We mould plastic parts on presses of up to 200 t, and our operators still take out mouldings and runners by hand.
We want a traversing take-out robot for the top of each press. We will run and repair the robots ourselves.

1. Volume is 300 a year, at a price of about €7,000 each.
2. The moulding and its suction tool weigh 5 kg together, with their centre of mass up to 80 mm ahead of the tool's mounting face. The moulding is taken upright and released face down. A runner of up to 1 kg comes out separately in the same mould opening.
3. The mounting face must reach 550 mm ahead of the fixed platen's mould face, with 130 mm of movement towards the moulding. The runner needs 80 mm of movement the other way. Both are picked up to 540 mm below the platen's top, through a mould gap of 400 mm.
4. Mouldings travel 1,150 mm sideways and are released in rows, anywhere in the last 450 mm. The empty robot must pass 80 mm above the platen.
5. A full cycle takes at most 10 s. We run one million cycles a year, and the traverse guides must last five years.
6. Room above the platen is 2,300 mm long, 1,400 mm deep and 1,700 mm high. Mass is at most 250 kg.
7. The platen has four M16 holes on 260 x 76 mm, centred 100 mm behind its mould face. We supply 220 V single phase, 1.1 kVA, and air at 5 to 7 bar. Presses connect by Euromap 12.
8. An emergency stop in the operator's hand halts the robot and the press, and nothing held may drop. A raised arm must stay up without power or air.
9. One fitter with hand tools replaces any wearing piece within two hours, using trade items.
10. The maker is a sheet-metal and machining shop. Dedicated tooling may cost €50,000, and the shop cannot straighten or anneal long weldments.

**Design reasoning**

**What the press asks for**

Moulding and runner leave opposite mould halves in one opening, so two tools must move apart. The worst load on the structure comes with the product arm kicked fully out and the carriage at its outer end. I estimate the loaded moving mass at 71 kg.

**Where the money goes**

| Choice | Taken | Alternative | Why it loses |
|---|---|---|---|
| Drives | Servo traverse, air for the rest | Servo on both lifts and both kicks | Four more motor and drive sets; at an assumed €400 each, €1,600 of a €7,000 price |
| Traverse | Servo and belt | Air cylinder | Stops only at set ends, so it cannot lay rows over 450 mm |
| Arms | Single section | Telescopic | Saves about half of the lift stroke in height, but needs a second guide and a belt per arm; 1,700 mm of headroom makes that unnecessary |
| Tools | Two arms | One arm with both tools | The 90° flip would swing the runner too |

**A beam that hangs out over the conveyor**

The beam is a 150 x 150 x 10 mm steel tube, 1,900 mm long. A bought, straightened tube avoids a long weldment. Its rail seats are milled 3 mm deep, which removes the tube's 1 mm bow and leaves a shoulder to locate each rail.

- Bending: 700 N at 1,115 mm beyond the last pedestal bolts, with I = 16.6 x 10⁶ mm⁴, gives F L³/3EI = 0.09 mm.
- The threads set the wall. Under the seats 7 mm remains for M5; a 6 mm wall would leave 3 mm, under four thread pitches.
- Platen bolts: carriage and beam give about 1.2 kN m about the foot's outer edge. Over 290 mm, that is 2.1 kN on each of the two far M16 bolts. The arms' forward overhang adds about 1 kN to the rear one.

The two traverse rails stand 100 mm apart. Kick beam and arms tip the carriage with (14 x 0.70 + 5 x 0.82 + 13 x 0.34 + 16 x 0.41) x 9.81 = 244 N m. That puts 1.2 kN on each block, or 1.4 kN with the weight.

**Traverse drive**

A 400 W servo, a 9:1 reducer and a 48-tooth, 5 mm pitch pulley move 240 mm a turn.

- Speed: 3,000 / 9 x 240 = 80 m/min, or 1.33 m/s.
- Force: 1.27 x 9 x 0.94 / 0.0382 = 281 N rated, so 281 / 71 = 4.0 m/s². A 1,150 mm move takes 1.2 s.
- End of travel: slow-down switches stand 100 mm ahead of the overrun switches. Braking to 0.3 m/s within 72 mm takes 830 N of the 840 N peak, and leaves 3 J for the buffers.

The belt is open and anchored at both beam ends. Two idlers lift it over the pulley, so half the pulley's teeth engage.

**Two arms in one mould gap**

Both slides share two rails on an extruded kick beam. A 25 mm cylinder behind the beam drives each: 150 mm for the product, 100 mm for the runner. The product cylinder pushes 245 N at 5 bar, 189 mm from the arm's axis. The resulting 46 N m loads each of four blocks, 52 mm apart, with about 445 N. A lowered arm adds to this as it starts and stops, which is to be tested.

Each arm is a 40 x 30 mm aluminium profile, 1,010 mm long, with air lines inside. The 32 mm lift cylinder has a 750 mm stroke.

- Lift: 691 mm² x 0.5 N/mm² = 345 N, against 104 N of arm and load.
- Landing: ½ x 10.6 x 1.2² = 8 J, plus (563 + 104) N x 0.03 m = 20 J at 7 bar. The absorber takes 50 J.
- The depth stopper slides along the arm's slot by hand.

**Keeping a raised arm up**

A spring pushes a 10 mm pin 8 mm under a ledge on the arm; air withdraws it. As pressure falls, the spring starts the pin at 58 N / 236 mm² = 2.5 bar. The loaded arm sinks only at 104 / 691 = 1.5 bar, so the pin moves first. Lifts, kicks and wrist have closed-centre valves and halt at a stop. The ejector and grip valves pass air when unpowered; closed ones would drop the load at every power cut.

**Flip and grip**

With the plate upright, the load's torque is 49 N x (80 + 38) mm = 5.8 N m. A 32 mm cylinder gives 345 N x 22 mm = 7.6 N m at 5 bar; a 25 mm one would give 4.5 N m and fail. The runner jaws turn 115 N at the rod into about 78 N a side.

**Making 300 a year**

| Pieces | Material | Process and what it asks |
|---|---|---|
| Pedestal | S235 | Laser, weld; 1 mm extra on foot and top for facing |
| Traverse beam | S235 tube | Sawn; both rail seats milled in one set-up |
| Carriage and motor plates | S235 | Laser, then milled; dowels locate the drive |
| Kick beam, arms | 6063 | Extruded; slots and screw ports come with the section |
| Kick seat | 6061 | Extruded, sawn, holes milled |
| Slide plates, brackets, wrist, gripper body | 6061 | Milled from bar; no casting tools |
| Jaws, yoke, rod eye, pins, idlers | C45 | Milled or turned; jaw slots hardened |
| Hood, covers, control box | DC01 | Laser, bend; hood and box welded |
| End caps, pendant shells | ABS | Injection moulded, with draft |
| Keys | Silicone | Injection moulded; 8,400 a year |

The tooling budget goes into four moulds and three extrusion dies. Guides, cylinders, absorbers, valves, servo, reducer and switchgear are bought.

**Lines that follow the motion**

Two conduits from the control box and an air hose from the air service unit loop to the carriage. A chain serves the product slide and a conduit the runner slide. One chain per arm leads into the profile.

**Assembly and repair**

1. Weld the pedestal; add beam, rails, belt and control box.
2. Fit the carriage with its drive, thread the belt over the pulley and tension it.
3. Add the kick beam, slides and kick cylinders.
4. Add arms, lifts and locks, then wrist and gripper.
5. Run the lines and close the covers.

The motor plate stands on two dowels and two screws from above, so the drive lifts out with its idlers.

**Check against the brief**

- Price and tooling: not costed. Bought units, shop hours, moulds and dies must be priced against €7,000 and €50,000.
- 5 kg load and flip: met statically, 7.6 against 5.8 N m. Runner of 1 kg: grip to be tested.
- Reach: met, 640 mm against 550. Strokes: 150 and 100 mm against 130 and 80, met only where the mould gap leaves room for them.
- Pick depth: met, 601 mm at the plate's centre and 604 mm at the jaw tips against 540, with the stoppers raised.
- Mould gap: missed. The bare arms span 325 mm and enter a 400 mm gap, with at most 95 mm for tool and moulding ahead of the mounting face. Kicked out by 130 and 80 mm, their rod blocks span 535 mm, so a 400 mm gap does not allow the full strokes. At rest the arms, suction tool and moulding may together span only 400 - 130 - 80 = 190 mm. Tool and moulding can take over 80 mm of that, so slides and rod blocks need a much narrower layout; whether one fits is still to be worked out.
- Sideways travel: met, 1,280 mm from home against 1,150. Release zone: met, from 658 mm onwards, where 700 is needed.
- Height over the platen: met by the bare robot, 92 mm against 80 at the lowest point of the flip. With the plate upright, a suction tool may hang 33 mm below it; the buyer is to be asked for the tools' sizes.
- Cycle: estimated at about 8 s; to be tested.
- Traverse guides: with a 10.3 kN rating, (10.3 / 1.4)³ x 50 = 20,000 km, against 11,500 km in five years. This leaves out the loads of acceleration; to be tested.
- Room: met, about 2,130 x 1,259 x 1,523 mm in 2,300 x 1,400 x 1,700 mm. The length includes the conduit loop, which passes the beam's end when the carriage is fully out.
- Mass: estimated at 215 kg; to be weighed.
- Platen holes: met, four for M16 on 260 x 76 mm, centred 100 mm behind the mould face. Air: sized at 5 bar, with the lifts' landings checked at 7 bar; the kicks' landings are to be tested. Mains: not shown; the 5 A allowed for gives 220 V x 5 A = 1.1 kVA, all of the supply, so the draw over a full cycle must be measured. Euromap 12: plug and interlocks provided; to be tested.
- Emergency stop: provided for robot and press; to be tested. Raised arms: met, the spring-driven pins hold them; 104 N at 22 mm from its guide bends a 10 mm steel pin at only 23 N/mm².
- Repair within two hours: to be tested. Trade items: met for guides, belt, bearings, bushes and cylinders; missed for the gripper jaws, yoke, rod eye and wrist pins, which the maker must supply. A bought sprue gripper, rod eye and clevis pins must replace them; their fit is to be worked out.

Weak spots, all still open:

- An arm stopped partway is held only by trapped air. Each lift needs a spring-applied rod lock for over 563 + 104 = 667 N; the height it adds is to be worked out.
- If air fails, vacuum is lost and the jaws spring open, so the load drops. An emergency stop or a power cut leaves it held only while the supply's air lasts. The ejector and grip valves must be fed from a reservoir behind a non-return valve, with a hand vent for repairs because the shut-off valve cannot empty it; its size and place are to be worked out. As that air runs out in time, an interlocked fence must keep people from under the load.
- A lowered arm is slender: 10 N at the tool bends it about 1.1 mm, so it needs time to settle; whether the 10 s cycle leaves enough is to be tested.
- The product arm's rod block stands 20 mm ahead of the bare mounting face, so the suction tool must be deeper than that; the buyer must say whether every tool is.
- The runner's rod block reaches 58 mm ahead of its arm's axis. Tall or thick fixed mould halves therefore limit the runner's stroke, and the narrower layout must draw this block in.
- The buffers are meant for 3 J, not the 63 J of full speed. With the power off, only the motor's dynamic brake slows the carriage. Shock absorbers must replace the buffers and also bear the servo's peak push: with 50 mm of stroke, over 63 + 840 x 0.05 = 105 J. Their place, the travel they cost and the anchors' strength are to be worked out.
- The upper run of the traverse conduits hangs unguided and will need inspection; its sag and wear are to be tested.

The model that follows does not have these changes yet. All five hold up its release: the narrower arm layout, the bought gripper and wrist parts, the rod locks, the air reserve with its fence, and the end absorbers.

design.py (build123d, millimetres) builds the pieces and their assembly, and ends with product, the parts list, where each made piece names the folder of its shop programs. Part 1 of 5:

FILE: design.py
"""Traversing take-out robot for injection moulding machines: one servo axis, two air-driven arms."""

import functools
import math
from collections import defaultdict, namedtuple
from contextlib import contextmanager

from build123d import *


X, Y, Z = Vector(1, 0, 0), Vector(0, 1, 0), Vector(0, 0, 1)
BOTH = (-1, 1)
CUT = Mode.SUBTRACT

# ---- Standard parts
PITCH = {3: 0.5, 4: 0.7, 5: 0.8, 6: 1, 8: 1.25, 10: 1.5, 16: 2}
CLEAR = {3: 3.4, 4: 4.5, 5: 5.5, 6: 6.6, 8: 9, 10: 11, 16: 18}
HEAD_SEAT = {4: (8, 4.5), 5: (10, 5.5), 6: (11, 6.5), 8: (15, 8.5)}
CAP_HEAD = {3: (5.5, 2.5), 4: (7, 3), 5: (8.5, 4), 6: (10, 5), 8: (13, 6), 10: (16, 8), 16: (24, 14)}
BUTTON_HEAD = {3: (5.7, 1.65, 2), 4: (7.6, 2.2, 2.5), 5: (9.5, 2.75, 3)}
HEXAGON_HEAD = {6: (10, 4)}
NUT = {4: (7, 3.2), 5: (8, 4.7), 8: (13, 6.8), 10: (16, 8.4)}
STANDOFF_HOLE, CLINCH_HOLE = 4.2, 5.4
POINT_ANGLE, LEAD_IN, PIN_PLAY, PIN_PRESS, SLIP = 140, 0.5, 0.04, 0.03, 0.02
DOWEL_D, DOWEL_L, DOWEL_HOLE = 6, 24, 14
Guide = namedtuple("Guide", "rail_w rail_h screw seat height block_w under across")
SIZE_20 = Guide(20, 15.5, 5, (9.5, 8.5), 28, 42, 6, 32)  # low profile rail guide, size 20
SIZE_15 = Guide(15, 12.5, 4, (7.5, 5.3), 24, 34, 4.5, 26)  # low profile rail guide, size 15
RAIL_PITCH = 60
Air = namedtuple("Air", "bore stroke cap_d front rear piston nose rod_d tip reach port")  # nose, tip: thread, pitch, length
LIFT_AIR = Air(32, 750, 38, 22, 20, 20, (24, 2, 25), 12, (10, 1.25, 30), 78, 9.7)
KICK_AIR = Air(25, 150, 30, 20, 18, 18, (22, 1.5, 23), 10, (10, 1.25, 24), 52, 9.7)
SHORT_KICK_AIR = KICK_AIR._replace(stroke=100)
WRIST_AIR = Air(32, 40, 38, 22, 20, 20, (20, 0, 6), 12, (10, 1.25, 22), 48, 5)
GRIP_AIR = Air(20, 10, 26, 16, 16, 10, (16, 1.5, 14), 8, (6, 1, 9), 26, 5)
LOCK_AIR = Air(20, 15, 26, 16, 16, 15, (16, 1.5, 14), 10, (10, 0, 10), 25, 5)
LOCK_TAIL_D, LOCK_KNOB_D, LOCK_KNOB_L = 6, 20, 16
ABSORBER_D, ABSORBER_PITCH, ABSORBER_L, ABSORBER_STROKE, ABSORBER_CAP = 20, 1.5, 110, 30, 10  # its length with the plunger pressed home
PORT_IN = 9  # ports, from each end of a barrel
PORT_PITCH = {9.7: 0.907, 5: 0.8}  # G1/8 and M5
Elbow = namedtuple("Elbow", "thread body_d height mouth tube")
BIG_ELBOW, MID_ELBOW, SMALL_ELBOW = Elbow(9.7, 14, 13, 22, 8), Elbow(9.7, 14, 13, 22, 6), Elbow(5, 9, 8, 14, 4)

# ---- Pedestal and traverse beam
BEAM_L, BEAM_W, BEAM_R, BEAM_Z = 1900, 150, 15, 417
BEAM_WALL = 10
BEAM_TOP, BEAM_UNDER, BEAM_BACK = BEAM_Z + BEAM_W / 2, BEAM_Z - BEAM_W / 2, BEAM_W / 2
PEDESTAL_X, PEDESTAL_L, FOOT_T, SIDE_T, SIDE_INSET, WEB_INSET = 360, 320, 14, 10, 2, 62
PEDESTAL_H = BEAM_UNDER - 2 * FOOT_T
PLATEN_Z = 21  # the platen's top, from which all heights are given, over the tips of its bolts
PLATEN_FACE = 100  # its mould face, ahead of the foot's middle
FOOT_BOLTS = [(i * 130, j * 38) for i in BOTH for j in BOTH]  # M16 into the fixed platen
BEAM_BOLTS = [(i * 130, y) for i in BOTH for y in (-42, 0, 42)]
RAIL_Y, RAIL_L, SEAT_DEPTH = 50, 1730, 3
RAIL_Z = BEAM_TOP - SEAT_DEPTH
BLOCK_L, SHORT_BLOCK_L, LIFT_BLOCK_L = 70, 50, 57
CAP_NOSE, CAP_LAP, CAP_H, CAP_WALL, CAP_DRAFT, CAP_PLAY = 76, 17, 164, 3, 1, 0.9
CAP_SCREWS = [(-8, j * 22) for j in BOTH]  # from the beam's end
CAP_RIB_W, CAP_RIB_GAP, CAP_RIB_DRAFT = 1.3, 7, 0.25
FLAG_X, FLAG_L, FLAG_Z, FLAG_T, FLAG_SCREWS = (181, 1725), 120, 462, 3, (-40, 40)
ZONE_X, ZONE_L, ZONE_Z, ZONE_H, ZONE_GAP, ZONE_LEGS = 1445, 770, 519, 20, 31, (-360, -45, 365)
REGULATOR_X, REGULATOR_Z, REGULATOR_W, REGULATOR_Y, REGULATOR_SCREWS = 330, 440, 44, 32, [(i * 28, -32) for i in BOTH]

# ---- Belt, HTD 5M x 25
BELT_Y, BELT_Z, BELT_W, BELT_BACK, BELT_PITCH, BELT_TEETH = -5, 514, 25, 1.5, 5, 366
TOOTH_H, TOOTH_R, TOOTH_FLANK, TOOTH_PLAY, TIP_R = 2.1, 1.4, 6, 0.1, 0.5
ANCHOR_IN, ANCHOR_L, ANCHOR_W, ANCHOR_H, ANCHOR_WALL = 6, 72, 70, 46, 14
ANCHOR_SCREWS, ANCHOR_DOWELS = [(x, j * 29) for x in (-50, -12) for j in BOTH], [(-31, j * 29) for j in BOTH]
BUFFER_L, BUFFER_H, BUFFER_BACK, BUFFER_Z, BUFFER_SCREWS = 25, 15, 5, 523, (-28, 28)
CLAMP_L, CLAMP_W, CLAMP_T, CLAMP_GAP, JAW_T, TENSION_Z = 40, 44, 16, 0.2, BELT_Z - BELT_BACK - BEAM_TOP, 522
CLAMP_SCREWS = [(i * 2 * BELT_PITCH, j * 16.5) for i in BOTH for j in BOTH]

# ---- Control box; origin at the middle of its wall toward the beam
BOX_X, BOX_Y, BOX_Z, BOX_L, BOX_D, SHEET_T = 778, 115, 290, 496, 200, 1.5
BOX_H, BOX_LIP = 280, 22
HANGER_X, HANGER_Z, HANGER_BOLTS = (-215, 215), 90, (-18, 18)
HANGER_W, HANGER_L, WASHER_T = BOX_Y - BEAM_BACK, 64, 1.6
LID_SCREWS = [(x, j * (BOX_H / 2 - 13)) for x in (-200, 0, 200) for j in BOTH]
PANEL_L, PANEL_H, PANEL_T, PANEL_Y = 390, 228, 4, 12
PANEL_SCREWS = [(i * 185, j * 104) for i in BOTH for j in BOTH]
DIN_AT, DIN_L, DIN_SCREWS = (-33, 62), 286, (-122, 122)
DRIVE_AT, DRIVE_SCREWS = (148, -15), (-82, 82)
BOARD_T, BOARD_HOLE, BOARD_INSET, BOARD_POST = 1.6, 3.2, 5, 12
MAIN_BOARD, MAIN_AT = (140, 90), (38, -55)
RELAY_BOARD, RELAY_AT = (130, 90), (-108, -55)
GLANDS = [(150, z) for z in (38, 73, 108)]  # pendant, moulding machine, mains
FAN_AT, FAN_SCREWS = (100, -70), [(i * 25, j * 25) for i in BOTH for j in BOTH]
EARTH_STUDS, LID_STUD = [(-222, 20), (-222, -20)], (-222, 0)  # the supply's earth, the bonding wires, the lid
RUN_Y, RUN_D, RUN_GAP, RUN_LOW, RUN_HIGH, AIR_Y = 166, 26, 36, 397, 616, 210  # the traverse's pair of conduits, and its air hose
RUN_BEND_X, RUN_BEND_R, HOSE_D, SLEEVE_T = 1320, 82, 10, 1
TRAY_X, TRAY_L, TRAY_W, TRAY_Z = 1480, 800, 104, 380
TRAY_ARMS, TRAY_ARM_T, TRAY_ARM_BOLTS, TRAY_SCREWS = (-300, 300), 4, (26, 50), (-10, 10)

# ---- Carriage; origin at the middle of its top face, over the beam's centre line
CARRIAGE_X, CARRIAGE_L, CARRIAGE_Y, CARRIAGE_T, BLOCK_X = 320, 384, (-88, 100), 14, 140
CARRIAGE_Z = RAIL_Z + SIZE_20.height + CARRIAGE_T
TRAVERSE = [BEAM_L / 2 + i * (BEAM_L / 2 - ANCHOR_IN - ANCHOR_L - BUFFER_L - CARRIAGE_L / 2) - CARRIAGE_X for i in BOTH]
PULLEY_X, PULLEY_Z, PULLEY_D, PULLEY_W, PULLEY_TEETH = 15, 68, 75.25, 28, 48  # HTD 48-5M
BUSH_D, BUSH_W, BUSH_GRIP, SHAFT_D, RATIO = 47, 26, 0.04, 19, 9
IDLER_D, IDLER_RIM, IDLER_W, IDLER_FLANGE = 60, 66, 32, 2.5
BELT_PRESS, BEARING_PRESS = 0.3, 0.02  # the idlers bear into the taut belt; their bearing seats are N7
IDLER_X, IDLER_Z = PULLEY_D / 2 + BELT_BACK + IDLER_D / 2, BELT_Z - BELT_PRESS + IDLER_D / 2 - CARRIAGE_Z
BEARING_BORE, BEARING_D, BEARING_W, BEARING_SHOULDER = 12, 28, 8, 2  # 6001
MOTOR_PLATE_Y, MOTOR_PLATE_T, MOTOR_PLATE_EAR, MOTOR_PLATE_SCREWS, MOTOR_PLATE_DOWELS = 15, 15, 20, (-96, 96), (-84, 84)
REDUCER_PILOT, REDUCER_PCD, REDUCER_L, SERVO_PILOT, SERVO_PCD, SERVO_L = 80, 100, 85, 50, 70, 102
HOOD_X, HOOD_Y, HOOD_TOP, HOOD_HEM, HOOD_R, HOOD_LEAN = (-102, 208), (-95, 228), 254, (7, 28), (50, 105), 4
HOOD_LUGS, LUG_Y, LUG_Z, LUG_T = (-86, 135), -74, 16, 4
HOOD_SCREW, HOOD_KNOB = (-76, 82), (-32, 114)
LAMP_Y, LAMP_ANGLE, LAMP_HOLE = -20, 32, 22.5
VALVE_PLATE_T, VALVE_FOOT_SCREWS = 5, [(182, y) for y in (-76, 0, 86)]
VALVE_WALL = HOOD_X[1] - SHEET_T - VALVE_PLATE_T
VALVES = ("locks", "product lift", "runner lift", "product kick", "runner kick", "wrist", "grip", "ejector", "tool air")
MANIFOLD_AT, MANIFOLD_T, MANIFOLD_H, MANIFOLD_SCREWS, VALVE_PITCH, VALVE_T = (10, 72), 21, 64, (-80, 80), 16, 28
INLET_Y, PRESSURE_SWITCH_Y, PRESSURE_SWITCH_H = 78, 46, 38
EJECTOR_AT, EJECTOR_SCREWS = (114, 82), (-25, 25)
RUN_CLAMP_SCREWS = (-16, 16)
IO_BOARD, IO_AT, IO_MIDDLE_POSTS = (190, 56), (22, -58), [(18, -23), (27, 23)]
END_SWITCHES, ZONE_SWITCH = [(x, 88) for x in (-80, -58, 64, -158, 164)], (82, 85)  # home, both overruns, and a slow-down 100 ahead of each

# ---- Kick beam; origin on its axis, over the traverse beam's centre line
KICK_X, KICK_Z, KICK_W, KICK_H, KICK_Y = 150, 620, 50, 140, (-885, 75)
KICK_RAIL_Z, KICK_RAIL_L, BACK_SLOT_Z, KICK_PORT_Z = 52, 820, 38, 29.5
KICK_RAIL_Y = KICK_Y[0] + KICK_RAIL_L / 2
KICK_LAND = 1.5  # stands between the milled rail seats
KICK_FACE = KICK_W / 2 + KICK_LAND
Tee = namedtuple("Tee", "mouth lip width depth nut_w nut_t")
KICK_SLOT, ARM_SLOT = Tee(6.6, 4, 13, 11.5, 12, 6), Tee(5.5, 3, 10.6, 9.5, 10, 5)
SEAT_Y, SEAT_WALL = (-60, 75), 20
SEAT_SCREWS = [(x, j * 48) for x in (-10, 56) for j in BOTH]
SEAT_DOWELS = [(56, -22), (56, 22)]
ROOT_BOLTS, ROOT_BLOCK_W, ROOT_BLOCK_H, ROOT_PLAY = [(y, j * 9.5) for y in (-42, 7.5, 57) for j in BOTH], 40, 45, 0.3
END_PLATE_T = 10
KICK_CYLINDER_X, ABSORBER_X, BRACKET_T, BRACKET_FOOT, BRACKET_SCREWS, NOSE_GAP = -60, -93, 14, 10, (16, 36), 36
LIMIT_TIP, LIMIT_SCREW_Y, LIMIT_GRIP_Y, LIMIT_T, LIMIT_GAP = -940, -872, -930, 4, 1
KICK_TRAY_T, KICK_TRAY_SCREWS = 2, (-850, -400, 50)
Chain = namedtuple("Chain", "width height pitch radius")
KICK_CHAIN, LIFT_CHAIN = Chain(52, 30, 37, 90), Chain(32, 22, 27, 60)
END_LINK_L, END_LINK_SCREWS, LINK_FLOOR = 24, (-8, 8), 4
KICK_CHAIN_X, KICK_CHAIN_Y = -40, (-545, -662, 20)  # moving end, centre of the bend, fixed end
STAND_Y, STAND_H, STAND_REACH, CONDUIT_H, CONDUIT_REACH, POST_SCREWS = -42, 142, 48.5, 80, 59.5, (-12, 12)

# ---- Slides and arms; origin on the arm's axis, +y outboard on the runner side, heights above the platen
PRODUCT_Y, RUNNER_Y = -552, -343
SLIDE_T, SLIDE_W, SLIDE_MID, SLIDE_Z, SLIDE_BLOCKS = 12, 104, 20, (520, 727), 26
LIFT_BRACKET_T, LIFT_BRACKET_Z, LIFT_BLOCKS_Z = 20, (482, 720), (512, 622)
ARM_W, ARM_D, ARM_Z, LIFT_RAIL_L = 40, 30, (400, 1410), 1000
BRACKET_FACE = -ARM_W / 2 - SIZE_15.height
SLIDE_FACE = BRACKET_FACE - LIFT_BRACKET_T
ARM_X = KICK_X + KICK_W / 2 + SIZE_20.height + SLIDE_T - SLIDE_FACE
ARM_PORTS = [(i * 14.5, j * 10) for i in BOTH for j in BOTH]
LIFT_BRACKET_SCREWS = [(j * 28, z) for j in BOTH for z in (568, 706)]
DRIVE_BASE_Z, DRIVE_BASE_STEP, DRIVE_NECK = (529, 549), 3, 32
DRIVE_BASE_SCREWS = [(y, 537.5) for y in (-42, -26, 26, 42)]
DRIVE_LUG_T, DRIVE_LUG_X, DRIVE_LUG_SCREWS = 20, (-70, -28), (-59, -39)
COVER_X, COVER_Y, COVER_Z, COVER_R = 80, (-6, 72), (482, 727), 20
MOUNT_Z, MOUNT_T, MOUNT_FOOT_T, MOUNT_FOOT_H, MOUNT_SCREWS = 520, 16, 13, 42, [(y, j * 14.5) for y in (28, 60) for j in BOTH]
MOUNT_MID, MOUNT_TOP = MOUNT_Z + MOUNT_T / 2, MOUNT_Z + MOUNT_T
COVER_SCREWS, COVER_SIDE_SCREW = [(-12, MOUNT_MID), (-54, 690)], 28
LIFT_AT = (0, 46)
ARM_SWITCH_AT, ARM_SWITCH_GAP = (26, 28), 0.8
DOWN_STOP_AT, DOWN_STOP_Z, UP_STOP_AT = (58, 0), 570, (58, 46)  # the lift's shock absorbers
LOCK_Y, LOCK_Z, LOCK_FRAME_H, LOCK_SCREWS = 24, 456.5, 40, (-13.5, 13.5)
ROD_BLOCK_Z, ROD_BLOCK_SCREWS, LEDGE_T, ROD_BLOCK_FOOT = (440, 480), (450, 470), 18, 12
LEDGE_X, RAMP_W, RAMP_ANGLE = (-32, -18), 8.5, 30
STOPPER_Z, STOPPER_L, STOPPER_H, STOPPER_SCREWS, STOPPER_GRIP = {"product": 1190, "runner": 1205}, 42, 34, (8, 26), 37
LIFT_DEPTH = {arm: z - DOWN_STOP_Z for arm, z in STOPPER_Z.items()}  # as the stoppers are set
COLLAR_Z, COLLAR_D, COLLAR_L = 797, 16, 17
STOPPER_RANGE = COLLAR_Z + COLLAR_D / 2, ARM_Z[1] - STOPPER_H
TIES_Z = (800, 970, 1125, 1268)
HOLDER_T, HOLDER_SCREWS, BRACKET_SHEET, POST_T = 5, (-35, 35), 2.5, 4
HOLDER_TOP = SLIDE_Z[1] + HOLDER_T
POST_AT, POST_FOOT = (KICK_X + KICK_CHAIN_X - ARM_X, -37), 20
LIFT_CHAIN_Z = (775, 1452)  # fixed end, centre of the bend
LIFT_CHAIN_X = ARM_W / 2 - LIFT_CHAIN.height / 2 - 2 * LIFT_CHAIN.radius
CHAIN_FOOT_X, CHAIN_FOOT_REACH = LIFT_CHAIN_X - LIFT_CHAIN.height / 2, 17
TERMINAL_AT, TERMINAL_H, TERMINAL_SCREWS = (-108, 50), 36, (-24, 24)

# ---- Wrist and runner gripper
WRIST_Z, TAIL_Z, CRANK, PIN_D, CRANK_PIN_D, BUSH_OD = 137, 346, 20, 12, 8, 14
CHEEK_W, CHEEK_T = 32, 6
WRIST_BLOCK_H, CHEEK_SCREWS, CHEEK_DOWELS, CHEEK_DOWEL_D = 38, (376, 386), (367, 395), 5
WEB_Y, WEB_T, WEB_Z, WEB_SCREWS = 8, 16, (174, 214), (182, 206)
TOOL_PORT_Z, TOOL_PORT_T, TOOL_PORT_H, TOOL_WAYS = 240, 10, 24, {6: -9, 4: 9}  # each tube's diameter and place
LEVER_T, LEVER_X, LEVER_REACH, LEVER_SCREWS = 10, 14.7, 30, (-12, 8)
FLIP_W, FLIP_Z, FLIP_T = 76, (-24, 48), 8
TOOL_HOLES = [(x, z) for x in (-29, 0, 29) for z in (-15, 3, 21, 39)] + [(i * LEVER_X, 30) for i in BOTH]
TANG_L, EYE_L = 18, 36
JAW_Z, JAW_L, JAW_PIN, JAW_SLOT_ANGLE, JAW_W, PIVOT_D, YOKE_PIN_D = 195, 49, 24, 25, 14, 6, 4
JAW_GROOVES, JAW_GROOVE_H, JAW_GROOVE_ANGLE, JAW_GROOVE_END = range(-5, 6, 2), 1.6, 60, -22
GRIP_BODY_W, GRIP_TOP, GRIP_SCREWS, GRIP_PLATE_SCREWS, GRIP_PLATE_T = 26, 274, [(j * 7.5, 252) for j in BOTH], (410, 426), 8

# ---- Pendant; origin under the screen's middle, on the seam
PENDANT_AT, PENDANT_BACK, PENDANT_FRONT, PENDANT_BROW, SHELL_T, SHELL_DRAFT = (-20, 140), 26, 10, 4, 2.5, 2
PENDANT_RIM = [(-56, 38, 14), (-56, -34, 20), (-45, -60, 30), (-48, -184, 16), (29, -192, 8), (48, -173, 8), (45, -76, 16), (75, -60, 18), (75, -30, 18), (56, -18, 10), (56, 38, 14)]
PENDANT_BOSSES = [(-45, 20), (45, 20), (-30, -46), (22, -46), (-30, -174.5), (24, -178)]
KEY_COLUMNS, KEY_ROWS = 4, 7
KEYS = [(19 * (i - 1.5), -64 - 16.4 * j) for j in range(KEY_ROWS) for i in range(KEY_COLUMNS)]
YELLOW_KEYS = (4, 5, 6, 8, 9, 10, 12, 13, 14, 16, 17, 18, 21)
KEY_W, KEY_H, KEY_T, SCREEN, STOP_AT, KEY_BOARD_Z, WELL_FLOOR = 14.5, 13, 1.5, (74, 52), (54, -45), -0.1, 1.8
OUTLET_AT, OUTLET_D = (38.5, -182.5, -12), 12
POWER_LAMP_AT, POWER_LAMP_D = (15, -52), 3


# ---- Features that the pieces share

Bore = namedtuple("Bore", "at way d depth blind pitch seat fit male", defaults=(False, 0, None, False, False))
NOTED = []


def piece(make):
    """Builds a piece once, and keeps its table of holes and threads with it."""

    @functools.cache
    @functools.wraps(make)
    def built(*sizes):
        NOTED.append([])
        part = make(*sizes)
        part.holes = NOTED.pop()
        return part

    return built


def span(size, middle=0):
    return middle - size / 2, middle + size / 2


def row(length):
    """Screw places along a rail, from its middle."""
    count = int((length - 30) // RAIL_PITCH) + 1
    return [(k - (count - 1) / 2) * RAIL_PITCH for k in range(count)]


def square(pcd):
    """Four places on a bolt circle."""
    return [(i * pcd / math.sqrt(8), j * pcd / math.sqrt(8)) for i in BOTH for j in BOTH]


def board_holes(size):
    return [(i * (size[0] / 2 - BOARD_INSET), j * (size[1] / 2 - BOARD_INSET)) for i in BOTH for j in BOTH] + (IO_MIDDLE_POSTS if size == IO_BOARD else [])


def board_corners(size):
    return oblong(span(size[0]), span(size[1]), 2)


def oblong(u, v, r=0):
    return [(u[0], v[0], r), (u[1], v[0], r), (u[1], v[1], r), (u[0], v[1], r)]


def outline(corners):
    """A face through corners (u, v) or (u, v, radius)."""
    points, turns = [Vector(*c[:2]) for c in corners], []
    for k, (corner, p) in enumerate(zip(corners, points)):
        radius = corner[2] if len(corner) > 2 else 0
        a, b = (points[k - 1] - p).normalized(), (points[(k + 1) % len(points)] - p).normalized()
        half = math.radians(a.get_angle(b)) / 2
        turns.append([p + a * (radius / math.tan(half)), p + (a + b).normalized() * (radius / math.sin(half) - radius), p + b * (radius / math.tan(half))] if radius else [p])
    edges = []
    for turn, following in zip(turns, turns[1:] + turns[:1]):
        if len(turn) > 1:
            edges.append(Edge.make_three_point_arc(*turn))
        if (following[0] - turn[-1]).length > 1e-6:
            edges.append(Edge.make_line(turn[-1], following[0]))
    face = Face(Wire(edges))
    return face if face.normal_at().Z > 0 else -face


def folded(path, t):
    """Corners of a bent sheet's section. The path is one face, the metal lies to its left; a third number is an inside radius."""
    points, near, far = [Vector(*p[:2]) for p in path], [], []
    for k, p in enumerate(points):
        a = (p - points[k - 1] if k else points[1] - p).normalized()
        b = (points[k + 1] - p).normalized() if k < len(points) - 1 else a
        q = p + Z.cross(a + b) * (t / (1 + a.dot(b)))
        inside = path[k][2] if len(path[k]) > 2 else t
        radii = (0, 0) if k in (0, len(points) - 1) else (inside + t, inside) if a.cross(b).Z > 0 else (inside, inside + t)
        near.append((p.X, p.Y, radii[0]))
        far.append((q.X, q.Y, radii[1]))
    return near + far[::-1]


def prism(axis, section, ends, mode=Mode.ADD):
    """Extrudes corners or a sketch between two ends: (y, z) along x, (x, z) along y, (x, y) along z."""
    plane, way = {"x": (Plane.YZ, X), "y": (Plane.XZ, Y), "z": (Plane.XY, Z)}[axis]
    sketch = outline(section) if isinstance(section, list) else section
    extrude(Pos(way * min(ends)) * plane.location * sketch, amount=abs(ends[1] - ends[0]), dir=way, mode=mode)


def slab(x, y, z, mode=Mode.ADD):
    prism("z", oblong(x, y), z, mode)


def peg(at, way, d, length, mode=Mode.ADD):
    with Locations(Plane(at, z_dir=way)):
        Cylinder(d / 2, length, align=(Align.CENTER, Align.CENTER, Align.MIN), mode=mode)


def turned(profile, mode=Mode.ADD):
    """Revolves corners (radius, z) about z."""
    revolve(Plane.XZ.location * outline(profile), Axis.Z, mode=mode)


def hexagon(flats):
    return [(flats / math.sqrt(3) * math.cos(k * math.pi / 3), flats / math.sqrt(3) * math.sin(k * math.pi / 3)) for k in range(6)]


def pierce(axis, places, d, ends):
    """Round openings that are cut, moulded or extruded with the outline."""
    with BuildSketch(mode=Mode.PRIVATE) as rounds:
        with Locations(*places):
            Circle(d / 2)
    prism(axis, rounds.sketch, ends, CUT)


def drill(places, way, d, depth, blind=False, pitch=0, seat=None, fit=False):
    """Machined holes. seat: a counterbore's diameter and depth; fit: reamed or bored H7, with a lead-in."""
    r, core = d / 2, round(d - pitch, 2) / 2
    mouth = [(seat[0] / 2, 0), (seat[0] / 2, seat[1]), (r, seat[1])] if seat else [(r + LEAD_IN, 0), (r, LEAD_IN)] if fit else [(r, 0)]
    floor = depth + 3 * pitch
    end = [(core, depth), (core, floor)] * bool(pitch) + [(0, floor + core / math.tan(math.radians(POINT_ANGLE / 2)))] if blind else [(0, depth)]
    tool = Solid.revolve(Plane.XZ.location * outline([(0, 0), *mouth, (r, depth), *end]), 360, Axis.Z)
    add([Plane(at, z_dir=way).location * tool for at in places], mode=CUT)
    NOTED[-1] += [Bore(tuple(at), tuple(way), d, depth, blind, pitch, seat, fit) for at in places]


def tap(places, way, d, depth, blind=False, pitch=None):
    drill(places, way, d, depth, blind, pitch or PITCH[d])


def sink(places, way, d, depth):
    """Counterbored holes for cap screws."""
    drill(places, way, CLEAR[d], depth, seat=HEAD_SEAT[d])


def outer_thread(at, way, d, pitch, length):
    NOTED[-1].append(Bore(tuple(at), tuple(way), d, length, pitch=pitch, male=True))


def other_hand(part):
    """The mirror image of a runner-side piece, for the product side."""
    with BuildPart() as image:
        add(mirror(part, Plane.XZ, mode=Mode.PRIVATE))
    NOTED[-1] += [h._replace(at=(h.at[0], -h.at[1], h.at[2]), way=(h.way[0], -h.way[1], h.way[2])) for h in part.holes]
    return image.part


def tee_slot(slot, at, angle):
    """A T-slot's section, its mouth at a place and facing along the angle."""
    half = [(2, slot.mouth / 2), (-slot.lip, slot.mouth / 2, 0.4), (-slot.lip, slot.width / 2, 0.3), (-slot.depth, slot.width / 2, 1)]
    return Pos(*at) * Rot(0, 0, angle) * outline(half + [(c[0], -c[1], *c[2:]) for c in half[::-1]])


# ---- Pedestal and traverse beam


@piece
def make_foot_plate():
    with BuildPart() as plate:
        prism("z", oblong(span(PEDESTAL_L), span(BEAM_W), 2), (0, FOOT_T))
        pierce("z", FOOT_BOLTS, CLEAR[16], (0, FOOT_T))
        pierce("z", [(0, 0)], 20, (0, FOOT_T))  # vent of the welded hollow
    return plate.part


@piece
def make_pedestal_side():
    with BuildPart() as plate:
        prism("y", oblong(span(PEDESTAL_L - 2 * SIDE_INSET), (0, PEDESTAL_H)), span(SIDE_T))
    return plate.part


@piece
def make_pedestal_web():
    with BuildPart() as plate:
        prism("x", oblong(span(BEAM_W - 2 * (SIDE_INSET + SIDE_T)), (0, PEDESTAL_H)), span(SIDE_T))
    return plate.part


@piece
def make_pedestal_top():
    with BuildPart() as plate:
        prism("z", oblong(span(PEDESTAL_L), span(BEAM_W), 2), (0, FOOT_T))
        drill([(x, y, 0) for x, y in BEAM_BOLTS], Z, CLEAR[10], FOOT_T)
    return plate.part


@piece
def make_traverse_beam():
    half, middle, wall = BEAM_W / 2, BEAM_L / 2, BEAM_WALL
    seat = half - SEAT_DEPTH
    with BuildPart() as beam:
        with BuildSketch(Plane.YZ):
            RectangleRounded(BEAM_W, BEAM_W, BEAM_R)
            RectangleRounded(BEAM_W - 2 * wall, BEAM_W - 2 * wall, BEAM_R - wall, mode=CUT)
        extrude(amount=BEAM_L)
        for j in BOTH:  # rail seats, each with a reference shoulder
            slab((0, BEAM_L), (j * (RAIL_Y - SIZE_20.rail_w / 2), j * half), (seat, half), CUT)
        tap([(middle + x, j * RAIL_Y, seat) for j in BOTH for x in row(RAIL_L)], -Z, 5, wall - SEAT_DEPTH)
        tap([(middle + i * (middle - ANCHOR_IN + x), BELT_Y + y, half) for i in BOTH for x, y in ANCHOR_SCREWS], -Z, 5, wall)
        drill([(middle + i * (middle - ANCHOR_IN + x), BELT_Y + y, half) for i in BOTH for x, y in ANCHOR_DOWELS], -Z, DOWEL_D - PIN_PRESS, wall, fit=True)
        tap([(PEDESTAL_X + x, y, -half) for x, y in BEAM_BOLTS], Z, 10, wall)
        for j in BOTH:
            tap([(middle + i * (middle + x), j * half, z) for i in BOTH for x, z in CAP_SCREWS], Y * -j, 4, wall)
        tap([(BOX_X + x, half, BOX_Z + HANGER_Z + z - BEAM_Z) for x in HANGER_X for z in HANGER_BOLTS], -Y, 8, wall)
        back = [(TRAY_X + x, TRAY_Z + z) for x in TRAY_ARMS for z in TRAY_ARM_BOLTS] + [(x + dx, FLAG_Z) for x in FLAG_X for dx in FLAG_SCREWS]
        back += [(ZONE_X + x, FLAG_Z) for x in ZONE_LEGS] + [(REGULATOR_X + x, REGULATOR_Z + z) for x, z in REGULATOR_SCREWS]
        tap([(x, half, z - BEAM_Z) for x, z in back], -Y, 5, wall)
    return beam.part


def cap_form(inset):
    """The end cap's outer form, or with the wall as inset its hollow; x = 0 is the beam's end."""
    lean, start = math.tan(math.radians(CAP_DRAFT)), -CAP_LAP - 5
    high, wide, nose = CAP_H / 2 - inset, BEAM_W / 2 + CAP_PLAY + CAP_WALL - inset, CAP_NOSE - inset
    with BuildPart() as form:
        side = [(start, high - start * lean), (nose - 8, high - (nose - 8) * lean, 48 - inset)]
        prism("y", [*side, (nose + 0.5, 0, 150 - inset), *[(c[0], -c[1], *c[2:]) for c in side[::-1]]], span(2 * BEAM_W))
        prism("z", [(start, wide - start * lean), (nose + 5, wide - (nose + 5) * lean), (nose + 5, (nose + 5) * lean - wide), (start, start * lean - wide)], span(2 * CAP_H), Mode.INTERSECT)
        fillet([e for e in form.edges() if e.center().X > start + 1 and abs(e.center().Y) > wide - 5], 4.5 - inset)
    return form.part


def cap_hollow():
    """The end cap's inside. Two thin ribs at each screw bear on the beam, while the corners have play for the tube's tolerance."""
    lean, flank = (math.tan(math.radians(angle)) for angle in (CAP_DRAFT, CAP_RIB_DRAFT))
    ends = [(-CAP_NOSE, -1), (2 * CAP_NOSE, -1), (2 * CAP_NOSE, 1), (-CAP_NOSE, 1)]
    inside = cap_form(CAP_WALL)
    with BuildPart() as ribs:
        for _, middle in CAP_SCREWS:
            for z in span(CAP_RIB_GAP, middle):
                prism("y", [(x, z + j * (CAP_RIB_W / 2 + x * flank)) for x, j in ends], span(2 * BEAM_W))
        prism("z", [(x, j * (BEAM_W / 2 - x * lean)) for x, j in ends], span(CAP_H), CUT)
    with BuildPart() as hollow:
        add(inside)
        add(ribs.part, mode=CUT)
    return hollow.part


def cap_rim():
    """All that lies on the beam's side of the cap's bowed rim."""
    with BuildPart() as beyond:
        with BuildSketch(Plane.XZ):
            with BuildLine():
                ThreePointArc((-2, -CAP_H / 2 - 3), (-CAP_LAP, 0), (-2, CAP_H / 2 + 3))
                Polyline((-2, CAP_H / 2 + 3), (-2, CAP_H), (-80, CAP_H), (-80, -CAP_H), (-2, -CAP_H), (-2, -CAP_H / 2 - 3))
            make_face()
        extrude(amount=BEAM_W, both=True)
    return beyond.part


@piece
def make_end_cap():
    outer, hollow, rim = cap_form(0), cap_hollow(), cap_rim()
    with BuildPart() as cap:
        add(outer)
        add(hollow, mode=CUT)
        add(rim, mode=CUT)
        for j in BOTH:
            drill([(x, j * (BEAM_W / 2 + CAP_PLAY + CAP_WALL + 0.3), z) for x, z in CAP_SCREWS], Y * -j, CLEAR[4], CAP_WALL + CAP_PLAY + 1)
    return cap.part


@piece
def make_belt_anchor():
    with BuildPart() as anchor:
        prism("z", oblong((-ANCHOR_L, 0), span(ANCHOR_W), 4), (0, ANCHOR_H))
        prism("z", oblong((-2 * ANCHOR_L, -ANCHOR_WALL), span(CLAMP_W + 1), 8.5), (0, BELT_Z + CLAMP_T + 0.3 - BEAM_TOP), CUT)  # guides the clamp and keeps it level
        sink([(x, y, ANCHOR_H) for x, y in ANCHOR_SCREWS], -Z, 5, ANCHOR_H)
        drill([(0, 0, TENSION_Z - BEAM_TOP)], -X, CLEAR[8], ANCHOR_WALL)
        drill([(x, y, 0) for x, y in ANCHOR_DOWELS], Z, DOWEL_D + SLIP, DOWEL_HOLE, blind=True, fit=True)
        tap([(-ANCHOR_L, y, BUFFER_Z - BEAM_TOP) for y in BUFFER_SCREWS], X, 5, 12, blind=True)
    return anchor.part


@piece
def make_belt_clamp():
    with BuildPart() as clamp:
        prism("z", oblong(span(CLAMP_L), span(CLAMP_W), 3), (CLAMP_GAP - BELT_BACK, CLAMP_T))
        slab(span(CLAMP_L), span(BELT_W + 0.2), (-BELT_BACK, 0), CUT)
        sink([(x, y, CLAMP_T) for x, y in CLAMP_SCREWS], -Z, 4, CLAMP_T + BELT_BACK - CLAMP_GAP)
        tap([(CLAMP_L / 2, 0, TENSION_Z - BELT_Z)], -X, 8, 18, blind=True)
    return clamp.part


@piece
def make_toothed_plate():
    wide = 2 * (TOOTH_R + 2 * TOOTH_PLAY)
    with BuildPart() as plate:
        slab(span(CLAMP_L + 2), span(CLAMP_W), (-JAW_T, 0))
        with BuildSketch():
            with GridLocations(BELT_PITCH, 0, CLAMP_L // BELT_PITCH, 1):
                SlotCenterToCenter(BELT_W, wide, rotation=90)
        extrude(amount=-TOOTH_H - TOOTH_PLAY, mode=CUT)
        tap([(x, y, 0) for x, y in CLAMP_SCREWS], -Z, 4, 13, blind=True)
    return plate.part


@piece
def make_end_flag():
    with BuildPart() as flag:
        prism("x", folded([(FLAG_T, -8), (FLAG_T, 38), (24, 38)], FLAG_T), span(FLAG_L))
        pierce("y", [(x, 0) for x in FLAG_SCREWS], CLEAR[5], (0, FLAG_T))
    return flag.part


@piece
def make_zone_plate():
    under = ZONE_Z - FLAG_Z
    with BuildPart() as plate:
        prism("y", oblong(span(ZONE_L), (under, under + ZONE_H), 2), (0, FLAG_T))
        for x in ZONE_LEGS:
            prism("y", oblong(span(24, x), (-12, under + 5), 2), (0, FLAG_T))
        pierce("y", [(x, 0) for x in ZONE_LEGS], CLEAR[5], (0, FLAG_T))
    return plate.part


def sleeve(d, length):
    with BuildPart() as tube:
        turned([(0, 0), (d / 2 - 0.5, 0), (d / 2, 0.5), (d / 2, length - 0.5), (d / 2 - 0.5, length), (0, length)])
        drill([(0, 0, length)], -Z, CLEAR[5], length)
    return tube.part


@piece
def make_zone_spacer():
    return sleeve(18, ZONE_GAP)


@piece
def make_tray_arm():
    t = TRAY_ARM_T
    with BuildPart() as arm:
        prism("x", folded([(0, 60), (0, -t), (RUN_Y + TRAY_W / 2 - BEAM_BACK, -t)], t), span(40))
        pierce("y", [(0, z) for z in TRAY_ARM_BOLTS], CLEAR[5], (0, t))
        tap([(x, RUN_Y - BEAM_BACK, 0) for x in TRAY_SCREWS], -Z, 4, t)
    return arm.part


@piece
def make_cable_tray():
    with BuildPart() as tray:
        prism("x", folded([(-TRAY_W / 2, 35), (-TRAY_W / 2, 0), (TRAY_W / 2, 0), (TRAY_W / 2, 35)], SHEET_T), span(TRAY_L))
        pierce("z", [(x + dx, 0) for x in TRAY_ARMS for dx in TRAY_SCREWS], CLEAR[4], (0, SHEET_T))
    return tray.part


# ---- Control box


@piece
def make_box_hanger():
    with BuildPart() as hanger:
        slab(span(HANGER_W), span(HANGER_W), span(HANGER_L))
        drill([(0, HANGER_W / 2, z) for z in HANGER_BOLTS], -Y, CLEAR[8], HANGER_W)
    return hanger.part


@piece
def make_box_body():
    top = BOX_H / 2
    with BuildPart() as body:
        prism("x", folded([(BOX_D, top - BOX_LIP), (BOX_D, top), (0, top), (0, -top), (BOX_D, -top), (BOX_D, BOX_LIP - top)], SHEET_T), span(BOX_L - 2 * SHEET_T))
        pierce("y", [(x, HANGER_Z + z) for x in HANGER_X for z in HANGER_BOLTS], CLEAR[8], (0, SHEET_T))
        pierce("y", LID_SCREWS, CLINCH_HOLE, (BOX_D - SHEET_T, BOX_D))
    return body.part


@piece
def make_gland_wall():
    with BuildPart() as wall:
        prism("x", oblong((0, BOX_D), span(BOX_H), 2 * SHEET_T), (0, SHEET_T))
        pierce("x", GLANDS, 16.4, (0, SHEET_T))
        pierce("x", [(FAN_AT[0] + y, FAN_AT[1] + z) for y, z in FAN_SCREWS], CLEAR[4], (0, SHEET_T))
        for k, length in enumerate((24, 42, 52, 56, 52, 42, 24)):  # fan grille
            prism("x", oblong(span(length, FAN_AT[0]), span(5, FAN_AT[1] + 8 * (k - 3)), 2.5), (0, SHEET_T), CUT)
    return wall.part


@piece
def make_conduit_wall():
    with BuildPart() as wall:
        prism("x", oblong((0, BOX_D), span(BOX_H), 2 * SHEET_T), (-SHEET_T, 0))
        pierce("x", [(RUN_Y - BOX_Y + j * RUN_GAP / 2, RUN_LOW - BOX_Z) for j in BOTH], 25.4, (-SHEET_T, 0))
    return wall.part


@piece
def make_box_lid():
    top = BOX_H / 2 + SHEET_T + 1
    with BuildPart() as lid:
        prism("x", folded([(-14, -top), (SHEET_T, -top), (SHEET_T, top), (-14, top)], SHEET_T), span(BOX_L))
        pierce("y", LID_SCREWS, CLEAR[4], (0, SHEET_T))
        with BuildSketch(Plane.XZ):  # air outlet behind the servo drive
            with Locations((DRIVE_AT[0], 0)), GridLocations(62, 12, 2, 8):
                SlotOverall(52, 5)
        extrude(amount=-SHEET_T, mode=CUT)
    return lid.part


@piece
def make_box_panel():
    with BuildPart() as panel:
        prism("y", oblong(span(PANEL_L), span(PANEL_H), 4), (0, PANEL_T))
        pierce("y", PANEL_SCREWS, CLEAR[5], (0, PANEL_T))
        for size, (x, z) in ((MAIN_BOARD, MAIN_AT), (RELAY_BOARD, RELAY_AT)):
            pierce("y", [(x + dx, z + dz) for dx, dz in board_holes(size)], STANDOFF_HOLE, (0, PANEL_T))
        tap([(DIN_AT[0] + x, PANEL_T, DIN_AT[1]) for x in DIN_SCREWS] + [(DRIVE_AT[0], PANEL_T, DRIVE_AT[1] + z) for z in DRIVE_SCREWS], -Y, 4, PANEL_T)
    return panel.part


def bare_board(size):
    with BuildPart() as board:
        prism("z", board_corners(size), (0, BOARD_T))
        pierce("z", board_holes(size), BOARD_HOLE, (0, BOARD_T))
    return board.part


@piece
def make_main_board():
    return bare_board(MAIN_BOARD)


@piece
def make_relay_board():
    return bare_board(RELAY_BOARD)


@piece
def make_valve_board():
    return bare_board(IO_BOARD)


# ---- Carriage and traverse drive

BLOCK_SCREWS = [(i * BLOCK_X + a * SIZE_20.across / 2, j * RAIL_Y + b * SIZE_20.across / 2) for i in BOTH for j in BOTH for a in BOTH for b in BOTH]
SEAT_X, MOTOR_FOOT_Y = KICK_X - CARRIAGE_X, MOTOR_PLATE_Y + MOTOR_PLATE_T / 2
CARRIAGE_DOWELS = [(SEAT_X + x, y) for x, y in SEAT_DOWELS] + [(PULLEY_X + x, MOTOR_FOOT_Y) for x in MOTOR_PLATE_DOWELS]


@piece
def make_carriage_plate():
    t = CARRIAGE_T
    with BuildPart() as plate:
        prism("z", oblong(span(CARRIAGE_L), CARRIAGE_Y, 6), (-t, 0))
        prism("z", oblong(span(2 * IDLER_X + IDLER_RIM + 4, PULLEY_X), span(IDLER_W + 10, BELT_Y - 2), 9), (-t, 0), CUT)  # belt window
        sink([(x, y, 0) for x, y in BLOCK_SCREWS], -Z, 5, t)
        tap([(PULLEY_X + x, MOTOR_FOOT_Y, 0) for x in MOTOR_PLATE_SCREWS], -Z, 6, t)
        tap([(SEAT_X + x, y, 0) for x, y in SEAT_SCREWS], -Z, 8, t)
        drill([(x, y, 0) for x, y in CARRIAGE_DOWELS], -Z, DOWEL_D - PIN_PRESS, t, fit=True)
        tap([(x, y, 0) for x, y in END_SWITCHES], -Z, 8, t, pitch=1)
        tap([(x, y, 0) for x, y in VALVE_FOOT_SCREWS] + [(x, LUG_Y, 0) for x in HOOD_LUGS], -Z, 4, t)
        tap([(IO_AT[0] + x, IO_AT[1] + y, 0) for x, y in board_holes(IO_BOARD)] + [(ZONE_SWITCH[0] + i * 5, ZONE_SWITCH[1], 0) for i in BOTH], -Z, 3, 8, blind=True)
    return plate.part


@piece
def make_motor_plate():
    """Stands on two dowels and is screwed from above, so that the drive lifts out with its idlers."""
    t, ear = MOTOR_PLATE_T, MOTOR_PLATE_EAR
    root, end = span(16, MOTOR_PLATE_SCREWS[1])
    half = [(end, 0), (end, ear, 2), (root, ear, 3), (46, PULLEY_Z + 50, 10)]
    with BuildPart() as plate:
        prism("y", half + [(-c[0], *c[1:]) for c in half[::-1]], (0, t))
        drill([(0, t, PULLEY_Z)], -Y, REDUCER_PILOT, t, fit=True)
        tap([(x, t, PULLEY_Z + z) for x, z in square(REDUCER_PCD)], -Y, 6, t)
        drill([(i * IDLER_X, t, IDLER_Z) for i in BOTH], -Y, BEARING_BORE, t, fit=True)
        drill([(x, t / 2, 0) for x in MOTOR_PLATE_SCREWS], Z, CLEAR[6], ear)
        drill([(x, t / 2, 0) for x in MOTOR_PLATE_DOWELS], Z, DOWEL_D + SLIP, DOWEL_HOLE, blind=True, fit=True)
    return plate.part


@piece
def make_idler():
    r, rim, seat, end = IDLER_D / 2, IDLER_RIM / 2, (BEARING_D - BEARING_PRESS) / 2, IDLER_W / 2
    half = [(seat - BEARING_SHOULDER, end - BEARING_W), (seat, end - BEARING_W), (seat, end - LEAD_IN), (seat + LEAD_IN, end), (rim - 0.5, end), (rim, end - 0.5), (rim, end - IDLER_FLANGE), (r, end - IDLER_FLANGE)]
    with BuildPart() as idler:
        turned(half + [(a, -b) for a, b in half[::-1]])
    return idler.part


AXLE_D, AXLE_THREAD, AXLE_COLLAR, AXLE_SPIGOT, AXLE_TAIL, AXLE_FLOAT = 17, 10, MOTOR_PLATE_Y - BELT_Y - IDLER_W / 2, 10, 29, 0.2
AXLE_KEY, AXLE_KEY_PLAY, AXLE_SOCKET = 5, 0.1, 5
CLIP_GROOVE, CLIP_W, CLIP_END = 8, 1.05, 3  # DIN 6799, size 8


def clip_end(r, z):
    """A pin's corners from its E-clip groove at z to its tip."""
    tip = z + CLIP_W + CLIP_END
    return [(r, z), (CLIP_GROOVE / 2, z), (CLIP_GROOVE / 2, z + CLIP_W), (r, z + CLIP_W), (r, tip - LEAD_IN), (r - LEAD_IN, tip), (0, tip)]


@piece
def make_idler_axle():
    r, spigot, stud, collar = (BEARING_BORE - SLIP) / 2, (BEARING_BORE - PIN_PLAY) / 2, AXLE_THREAD / 2, AXLE_D / 2
    with BuildPart() as axle:
        turned([(0, -AXLE_TAIL), (stud - 1, -AXLE_TAIL), (stud, 1 - AXLE_TAIL), (stud, -AXLE_SPIGOT), (spigot - LEAD_IN, -AXLE_SPIGOT), (spigot, LEAD_IN - AXLE_SPIGOT), (spigot, 0), (collar, 0), (collar, AXLE_COLLAR), (r, AXLE_COLLAR), *clip_end(r, AXLE_COLLAR + IDLER_W + AXLE_FLOAT)])
        outer_thread((0, 0, -AXLE_TAIL), Z, AXLE_THREAD, PITCH[AXLE_THREAD], 16)
        drill([(0, 0, -AXLE_TAIL)], Z, AXLE_KEY, AXLE_SOCKET + 2, blind=True)
        prism("z", hexagon(AXLE_KEY + AXLE_KEY_PLAY), (-AXLE_TAIL, AXLE_SOCKET - AXLE_TAIL), CUT)  # a hexagon key ISO 2936 holds it against its nut
    return axle.part


@piece
def make_valve_plate():
    t, face, low = VALVE_PLATE_T, VALVE_WALL, HOOD_HEM[1] + 2
    with BuildPart() as plate:
        prism("y", folded([(VALVE_FOOT_SCREWS[0][0] - 9, 0), (face + t, 0), (face + t, HOOD_TOP - HOOD_R[1] - 8)], t), (CARRIAGE_Y[0] + 2, HOOD_Y[1] - 8))
        slab((0, face + t), (CARRIAGE_Y[1] - 4, HOOD_Y[1]), (0, low), CUT)  # clears the zone plate
        slab((0, face + t), (AIR_Y, HOOD_Y[1]), (RUN_HIGH - CARRIAGE_Z + 24, HOOD_TOP), CUT)  # clears the hood's back
        drill([(x, y, 0) for x, y in VALVE_FOOT_SCREWS], Z, CLEAR[4], t)
        pierce("x", [(RUN_Y + j * RUN_GAP / 2, RUN_HIGH - CARRIAGE_Z) for j in BOTH], RUN_D + 2 * SLEEVE_T + 0.4, (face, face + t))
        pierce("x", [(AIR_Y, RUN_HIGH - CARRIAGE_Z)], HOSE_D + 2 * SLEEVE_T + 0.4, (face, face + t))
        places = [HOOD_SCREW, HOOD_KNOB, *[(MANIFOLD_AT[0] + y, MANIFOLD_AT[1]) for y in MANIFOLD_SCREWS], *[(EJECTOR_AT[0], EJECTOR_AT[1] + z) for z in EJECTOR_SCREWS]]
        tap([(face + t, y, z) for y, z in places + [(RUN_Y, RUN_HIGH - CARRIAGE_Z + z) for z in RUN_CLAMP_SCREWS]], -X, 4, t)
    return plate.part


LAMP_WAY = Vector(math.cos(math.radians(LAMP_ANGLE)), 0, math.sin(math.radians(LAMP_ANGLE)))
LAMP_AT = Vector(HOOD_X[1] - HOOD_R[1], LAMP_Y, HOOD_TOP - HOOD_R[1]) + LAMP_WAY * HOOD_R[1]


@piece
def make_hood_wrap():
    (left, right), front, back = HOOD_X, HOOD_Y[0] + SHEET_T, HOOD_Y[1] - SHEET_T
    with BuildPart() as wrap:
        prism("y", folded([(right, 0), (right, HOOD_TOP, HOOD_R[1] - SHEET_T), (left, HOOD_TOP, HOOD_R[0] - SHEET_T), (left, 0)], SHEET_T), (front, back))
        prism("x", [(front, 0), (back, 0), (back, HOOD_HEM[1]), (front, HOOD_HEM[0])], HOOD_X, CUT)
        prism("x", [(back, HOOD_HEM[1]), (back, 2 * HOOD_TOP), (back - (2 * HOOD_TOP - HOOD_HEM[1]) * math.tan(math.radians(HOOD_LEAN)), 2 * HOOD_TOP)], span(4 * right), CUT)
        prism("x", oblong((88, 208), (0, 194), 10), (left, left + SHEET_T), CUT)  # way out for the air lines
        prism("x", oblong((RUN_Y - RUN_GAP - 1, back + 10), (0, RUN_HIGH - CARRIAGE_Z + 23), 4), (right - SHEET_T, right), CUT)  # lifts off over the conduit clamp
        pierce("x", [HOOD_SCREW, HOOD_KNOB], CLEAR[4], (right - SHEET_T, right))
        drill([LAMP_AT], -LAMP_WAY, LAMP_HOLE, 2 * SHEET_T)
    return wrap.part


def hood_arch(hem, top):
    return [(HOOD_X[0], hem), (HOOD_X[1], hem), (HOOD_X[1], top, HOOD_R[1]), (HOOD_X[0], top, HOOD_R[0])]


@piece
def make_hood_front():
    with BuildPart() as plate:
        prism("y", hood_arch(HOOD_HEM[0], HOOD_TOP), (0, SHEET_T))
        pierce("y", [(x, LUG_Z) for x in HOOD_LUGS], CLEAR[4], (0, SHEET_T))
    return plate.part


@piece
def make_hood_back():
    with BuildPart() as plate:
        prism("y", hood_arch(0, (HOOD_TOP - HOOD_HEM[1]) / math.cos(math.radians(HOOD_LEAN))), (-SHEET_T, 0))
        with BuildSketch(Plane.XZ):  # vents behind the servo
            with Locations((PULLEY_X + 20, 92)), GridLocations(72, 14, 2, 7):
                SlotOverall(60, 5)
        extrude(amount=SHEET_T, mode=CUT)
    return plate.part


@piece
def make_hood_lug():
    front = HOOD_Y[0] + SHEET_T - LUG_Y
    with BuildPart() as lug:
        prism("x", folded([(front, LUG_Z + 8), (front, 0), (8, 0)], LUG_T), span(16))
        pierce("z", [(0, 0)], CLEAR[4], (0, LUG_T))
        tap([(0, front, LUG_Z)], Y, 4, LUG_T)
    return lug.part


# ---- Kick beam

SEAT_UNDER = CARRIAGE_Z - KICK_Z

def seat_section():
    face, back, ledge = KICK_FACE, KICK_FACE + SEAT_WALL, -KICK_H / 2
    return outline([(x, z, 1.5) for x, z in ((-22, SEAT_UNDER), (66, SEAT_UNDER), (66, ledge), (back, ledge), (back, 30), (face, 30), (face, ledge), (-22, ledge))])


@piece
def make_kick_seat():
    face, ledge = KICK_FACE, -KICK_H / 2
    with BuildPart() as seat:
        prism("y", seat_section(), SEAT_Y)
        sink([(x, y, ledge) for x, y in SEAT_SCREWS], -Z, 8, ledge - SEAT_UNDER)
        drill([(x, y, SEAT_UNDER) for x, y in SEAT_DOWELS], Z, DOWEL_D + SLIP, ledge - SEAT_UNDER, fit=True)
        tap([(face + SEAT_WALL, y, z) for y, z in ROOT_BOLTS], -X, 10, SEAT_WALL)
        tap([(face + SEAT_WALL, STAND_Y + y, 0) for y in POST_SCREWS], -X, 4, 10, blind=True)
    return seat.part


def kick_section():
    cell = [(-10, 35), (6, 35), (6, 28), (21, 28), (21, 42), (10, 42), (10, 55), (-10, 55), (-10, 66), (-21, 66), (-21, 48), (-10, 48)]
    with BuildSketch() as section:
        add(outline(oblong((-KICK_W / 2, KICK_FACE), span(KICK_H), 2)))
        RectangleRounded(ROOT_BLOCK_W + ROOT_PLAY, 48, 1.5, mode=CUT)
        for j in BOTH:  # cells, slots and screw ports
            add(outline([(u, j * v, 1.5) for u, v in cell]), mode=CUT)
            add(tee_slot(KICK_SLOT, (KICK_W / 2, j * KICK_RAIL_Z), 0), mode=CUT)
            add(tee_slot(KICK_SLOT, (-KICK_W / 2, j * BACK_SLOT_Z), 180), mode=CUT)
            add(tee_slot(KICK_SLOT, (0, j * KICK_H / 2), j * 90), mode=CUT)
            with Locations((0, j * KICK_PORT_Z)):
                Circle((6 - PITCH[6]) / 2, mode=CUT)
    return section.sketch


@piece
def make_kick_beam():
    with BuildPart() as beam:
        prism("y", kick_section(), KICK_Y)
        for j in BOTH:  # rail seats, each with a reference shoulder
            slab((KICK_W / 2, KICK_FACE), KICK_Y, (j * (KICK_RAIL_Z - SIZE_20.rail_w / 2), j * KICK_H / 2), CUT)
        tap([(0, KICK_Y[0], j * KICK_PORT_Z) for j in BOTH], Y, 6, 20)
        drill([(-KICK_W / 2, y, z) for y, z in ROOT_BOLTS], X, CLEAR[10], KICK_W + KICK_LAND)
    return beam.part


@piece
def make_root_block():
    """Fills the kick beam's middle cell where its bolts clamp it."""
    with BuildPart() as block:
        slab(span(ROOT_BLOCK_W), SEAT_Y, span(ROOT_BLOCK_H))
        drill([(-ROOT_BLOCK_W / 2, y, z) for y, z in ROOT_BOLTS], X, CLEAR[10], ROOT_BLOCK_W)
    return block.part


def nut_strip(slot, length, d, places=None):
    with BuildPart() as strip:
        slab(span(length), span(slot.nut_w), (-slot.nut_t, 0))
        tap([(x, 0, 0) for x in places or row(length)], -Z, d, slot.nut_t)
    return strip.part


@piece
def make_kick_nut_strip():
    return nut_strip(KICK_SLOT, KICK_RAIL_L, SIZE_20.screw)


@piece
def make_arm_nut_strip():
    return nut_strip(ARM_SLOT, LIFT_RAIL_L, SIZE_15.screw)


@piece
def make_kick_end_plate():
    half = KICK_H / 2
    with BuildPart() as plate:
        prism("y", [(32, -half, 2), (32, half, 2), (-KICK_W / 2, half, 2), (-47, 0, 200), (-KICK_W / 2, -half, 2)], (-END_PLATE_T, 0))
        sink([(0, -END_PLATE_T, j * KICK_PORT_Z) for j in BOTH], Y, 6, END_PLATE_T)
    return plate.part


@piece
def make_kick_bracket():
    back = -KICK_W / 2
    with BuildPart() as bracket:
        prism("z", [(back, -BRACKET_T), (back, 46), (back - BRACKET_FOOT, 46, 2), (back - BRACKET_FOOT, 0, 6.5), (ABSORBER_X - 18, 0, 2), (ABSORBER_X - 18, -BRACKET_T, 2)], span(34))
        drill([(KICK_CYLINDER_X, -BRACKET_T, 0)], Y, KICK_AIR.nose[0] + 0.5, BRACKET_T)
        tap([(ABSORBER_X, -BRACKET_T, 0)], Y, 20, BRACKET_T, pitch=1.5)
        drill([(back, y, 0) for y in BRACKET_SCREWS], -X, CLEAR[6], BRACKET_FOOT)
    return bracket.part


@piece
def make_limit_bar():
    """A back-up stop, set just behind the product kick's outer shock absorber."""
    end = PRODUCT_Y - SLIDE_MID - DRIVE_NECK / 2 - KICK_AIR.stroke - LIMIT_GAP
    with BuildPart() as bar:
        prism("z", oblong(span(30), (LIMIT_TIP - LIMIT_SCREW_Y, end - LIMIT_SCREW_Y), 3), (-LIMIT_T, 0))
        prism("z", oblong(span(CLEAR[6]), (-48, CLEAR[6] / 2), CLEAR[6] / 2), (-LIMIT_T, 0), CUT)
        tap([(0, LIMIT_GRIP_Y - LIMIT_SCREW_Y, 0)], -Z, 4, LIMIT_T)
    return bar.part


KICK_END_LINK_Y = KICK_CHAIN_Y[2] + END_LINK_L / 2


@piece
def make_kick_tray():
    with BuildPart() as tray:
        prism("z", oblong((KICK_CHAIN_X - KICK_CHAIN.width / 2 - 2, 12), (KICK_CHAIN_Y[1] - 90, KICK_Y[1]), 3), (0, KICK_TRAY_T))
        prism("z", oblong(span(KICK_W - 4), (KICK_Y[0] + 20, KICK_Y[1]), 3), (0, KICK_TRAY_T))
        pierce("z", [(0, y) for y in KICK_TRAY_SCREWS], CLEAR[6], (0, KICK_TRAY_T))
        pierce("z", [(KICK_CHAIN_X + x, KICK_END_LINK_Y) for x in END_LINK_SCREWS], CLEAR[4], (0, KICK_TRAY_T))
    return tray.part


@piece
def make_conduit_stand():
    top = STAND_H
    with BuildPart() as stand:
        prism("y", folded([(POST_T, -10), (POST_T, top), (-STAND_REACH - 20, top)], POST_T), span(40))
        pierce("x", [(y, 0) for y in POST_SCREWS], CLEAR[4], (0, POST_T))
        pierce("z", [(-STAND_REACH, 0)], 25.4, (top - POST_T, top))
    return stand.part


# ---- Slides

SLIDE_BLOCK_SCREWS = [(i * SLIDE_BLOCKS, j * KICK_RAIL_Z + k * SIZE_20.across / 2) for i in BOTH for j in BOTH for k in BOTH]
LIFT_BLOCK_SCREWS = [(i * SIZE_15.across / 2, z + j * SIZE_15.across / 2) for z in LIFT_BLOCKS_Z for i in BOTH for j in BOTH]
COVER_INSIDE = COVER_X - SHEET_T, COVER_Y[1] - SHEET_T


@piece
def make_slide_plate():
    low, high = (z - KICK_Z for z in SLIDE_Z)
    with BuildPart() as plate:
        prism("x", oblong(span(SLIDE_W), (low, high), 2), (-SLIDE_T, 0))
        sink([(0, y, z) for y, z in SLIDE_BLOCK_SCREWS], -X, 5, SLIDE_T)
        sink([(0, y, z - KICK_Z) for y, z in DRIVE_BASE_SCREWS], -X, 6, SLIDE_T)
        tap([(0, y, z - KICK_Z) for y, z in LIFT_BRACKET_SCREWS], -X, 6, SLIDE_T)
        tap([(-SLIDE_T / 2, y, high) for y in HOLDER_SCREWS], -Z, 4, 10, blind=True)
    return plate.part
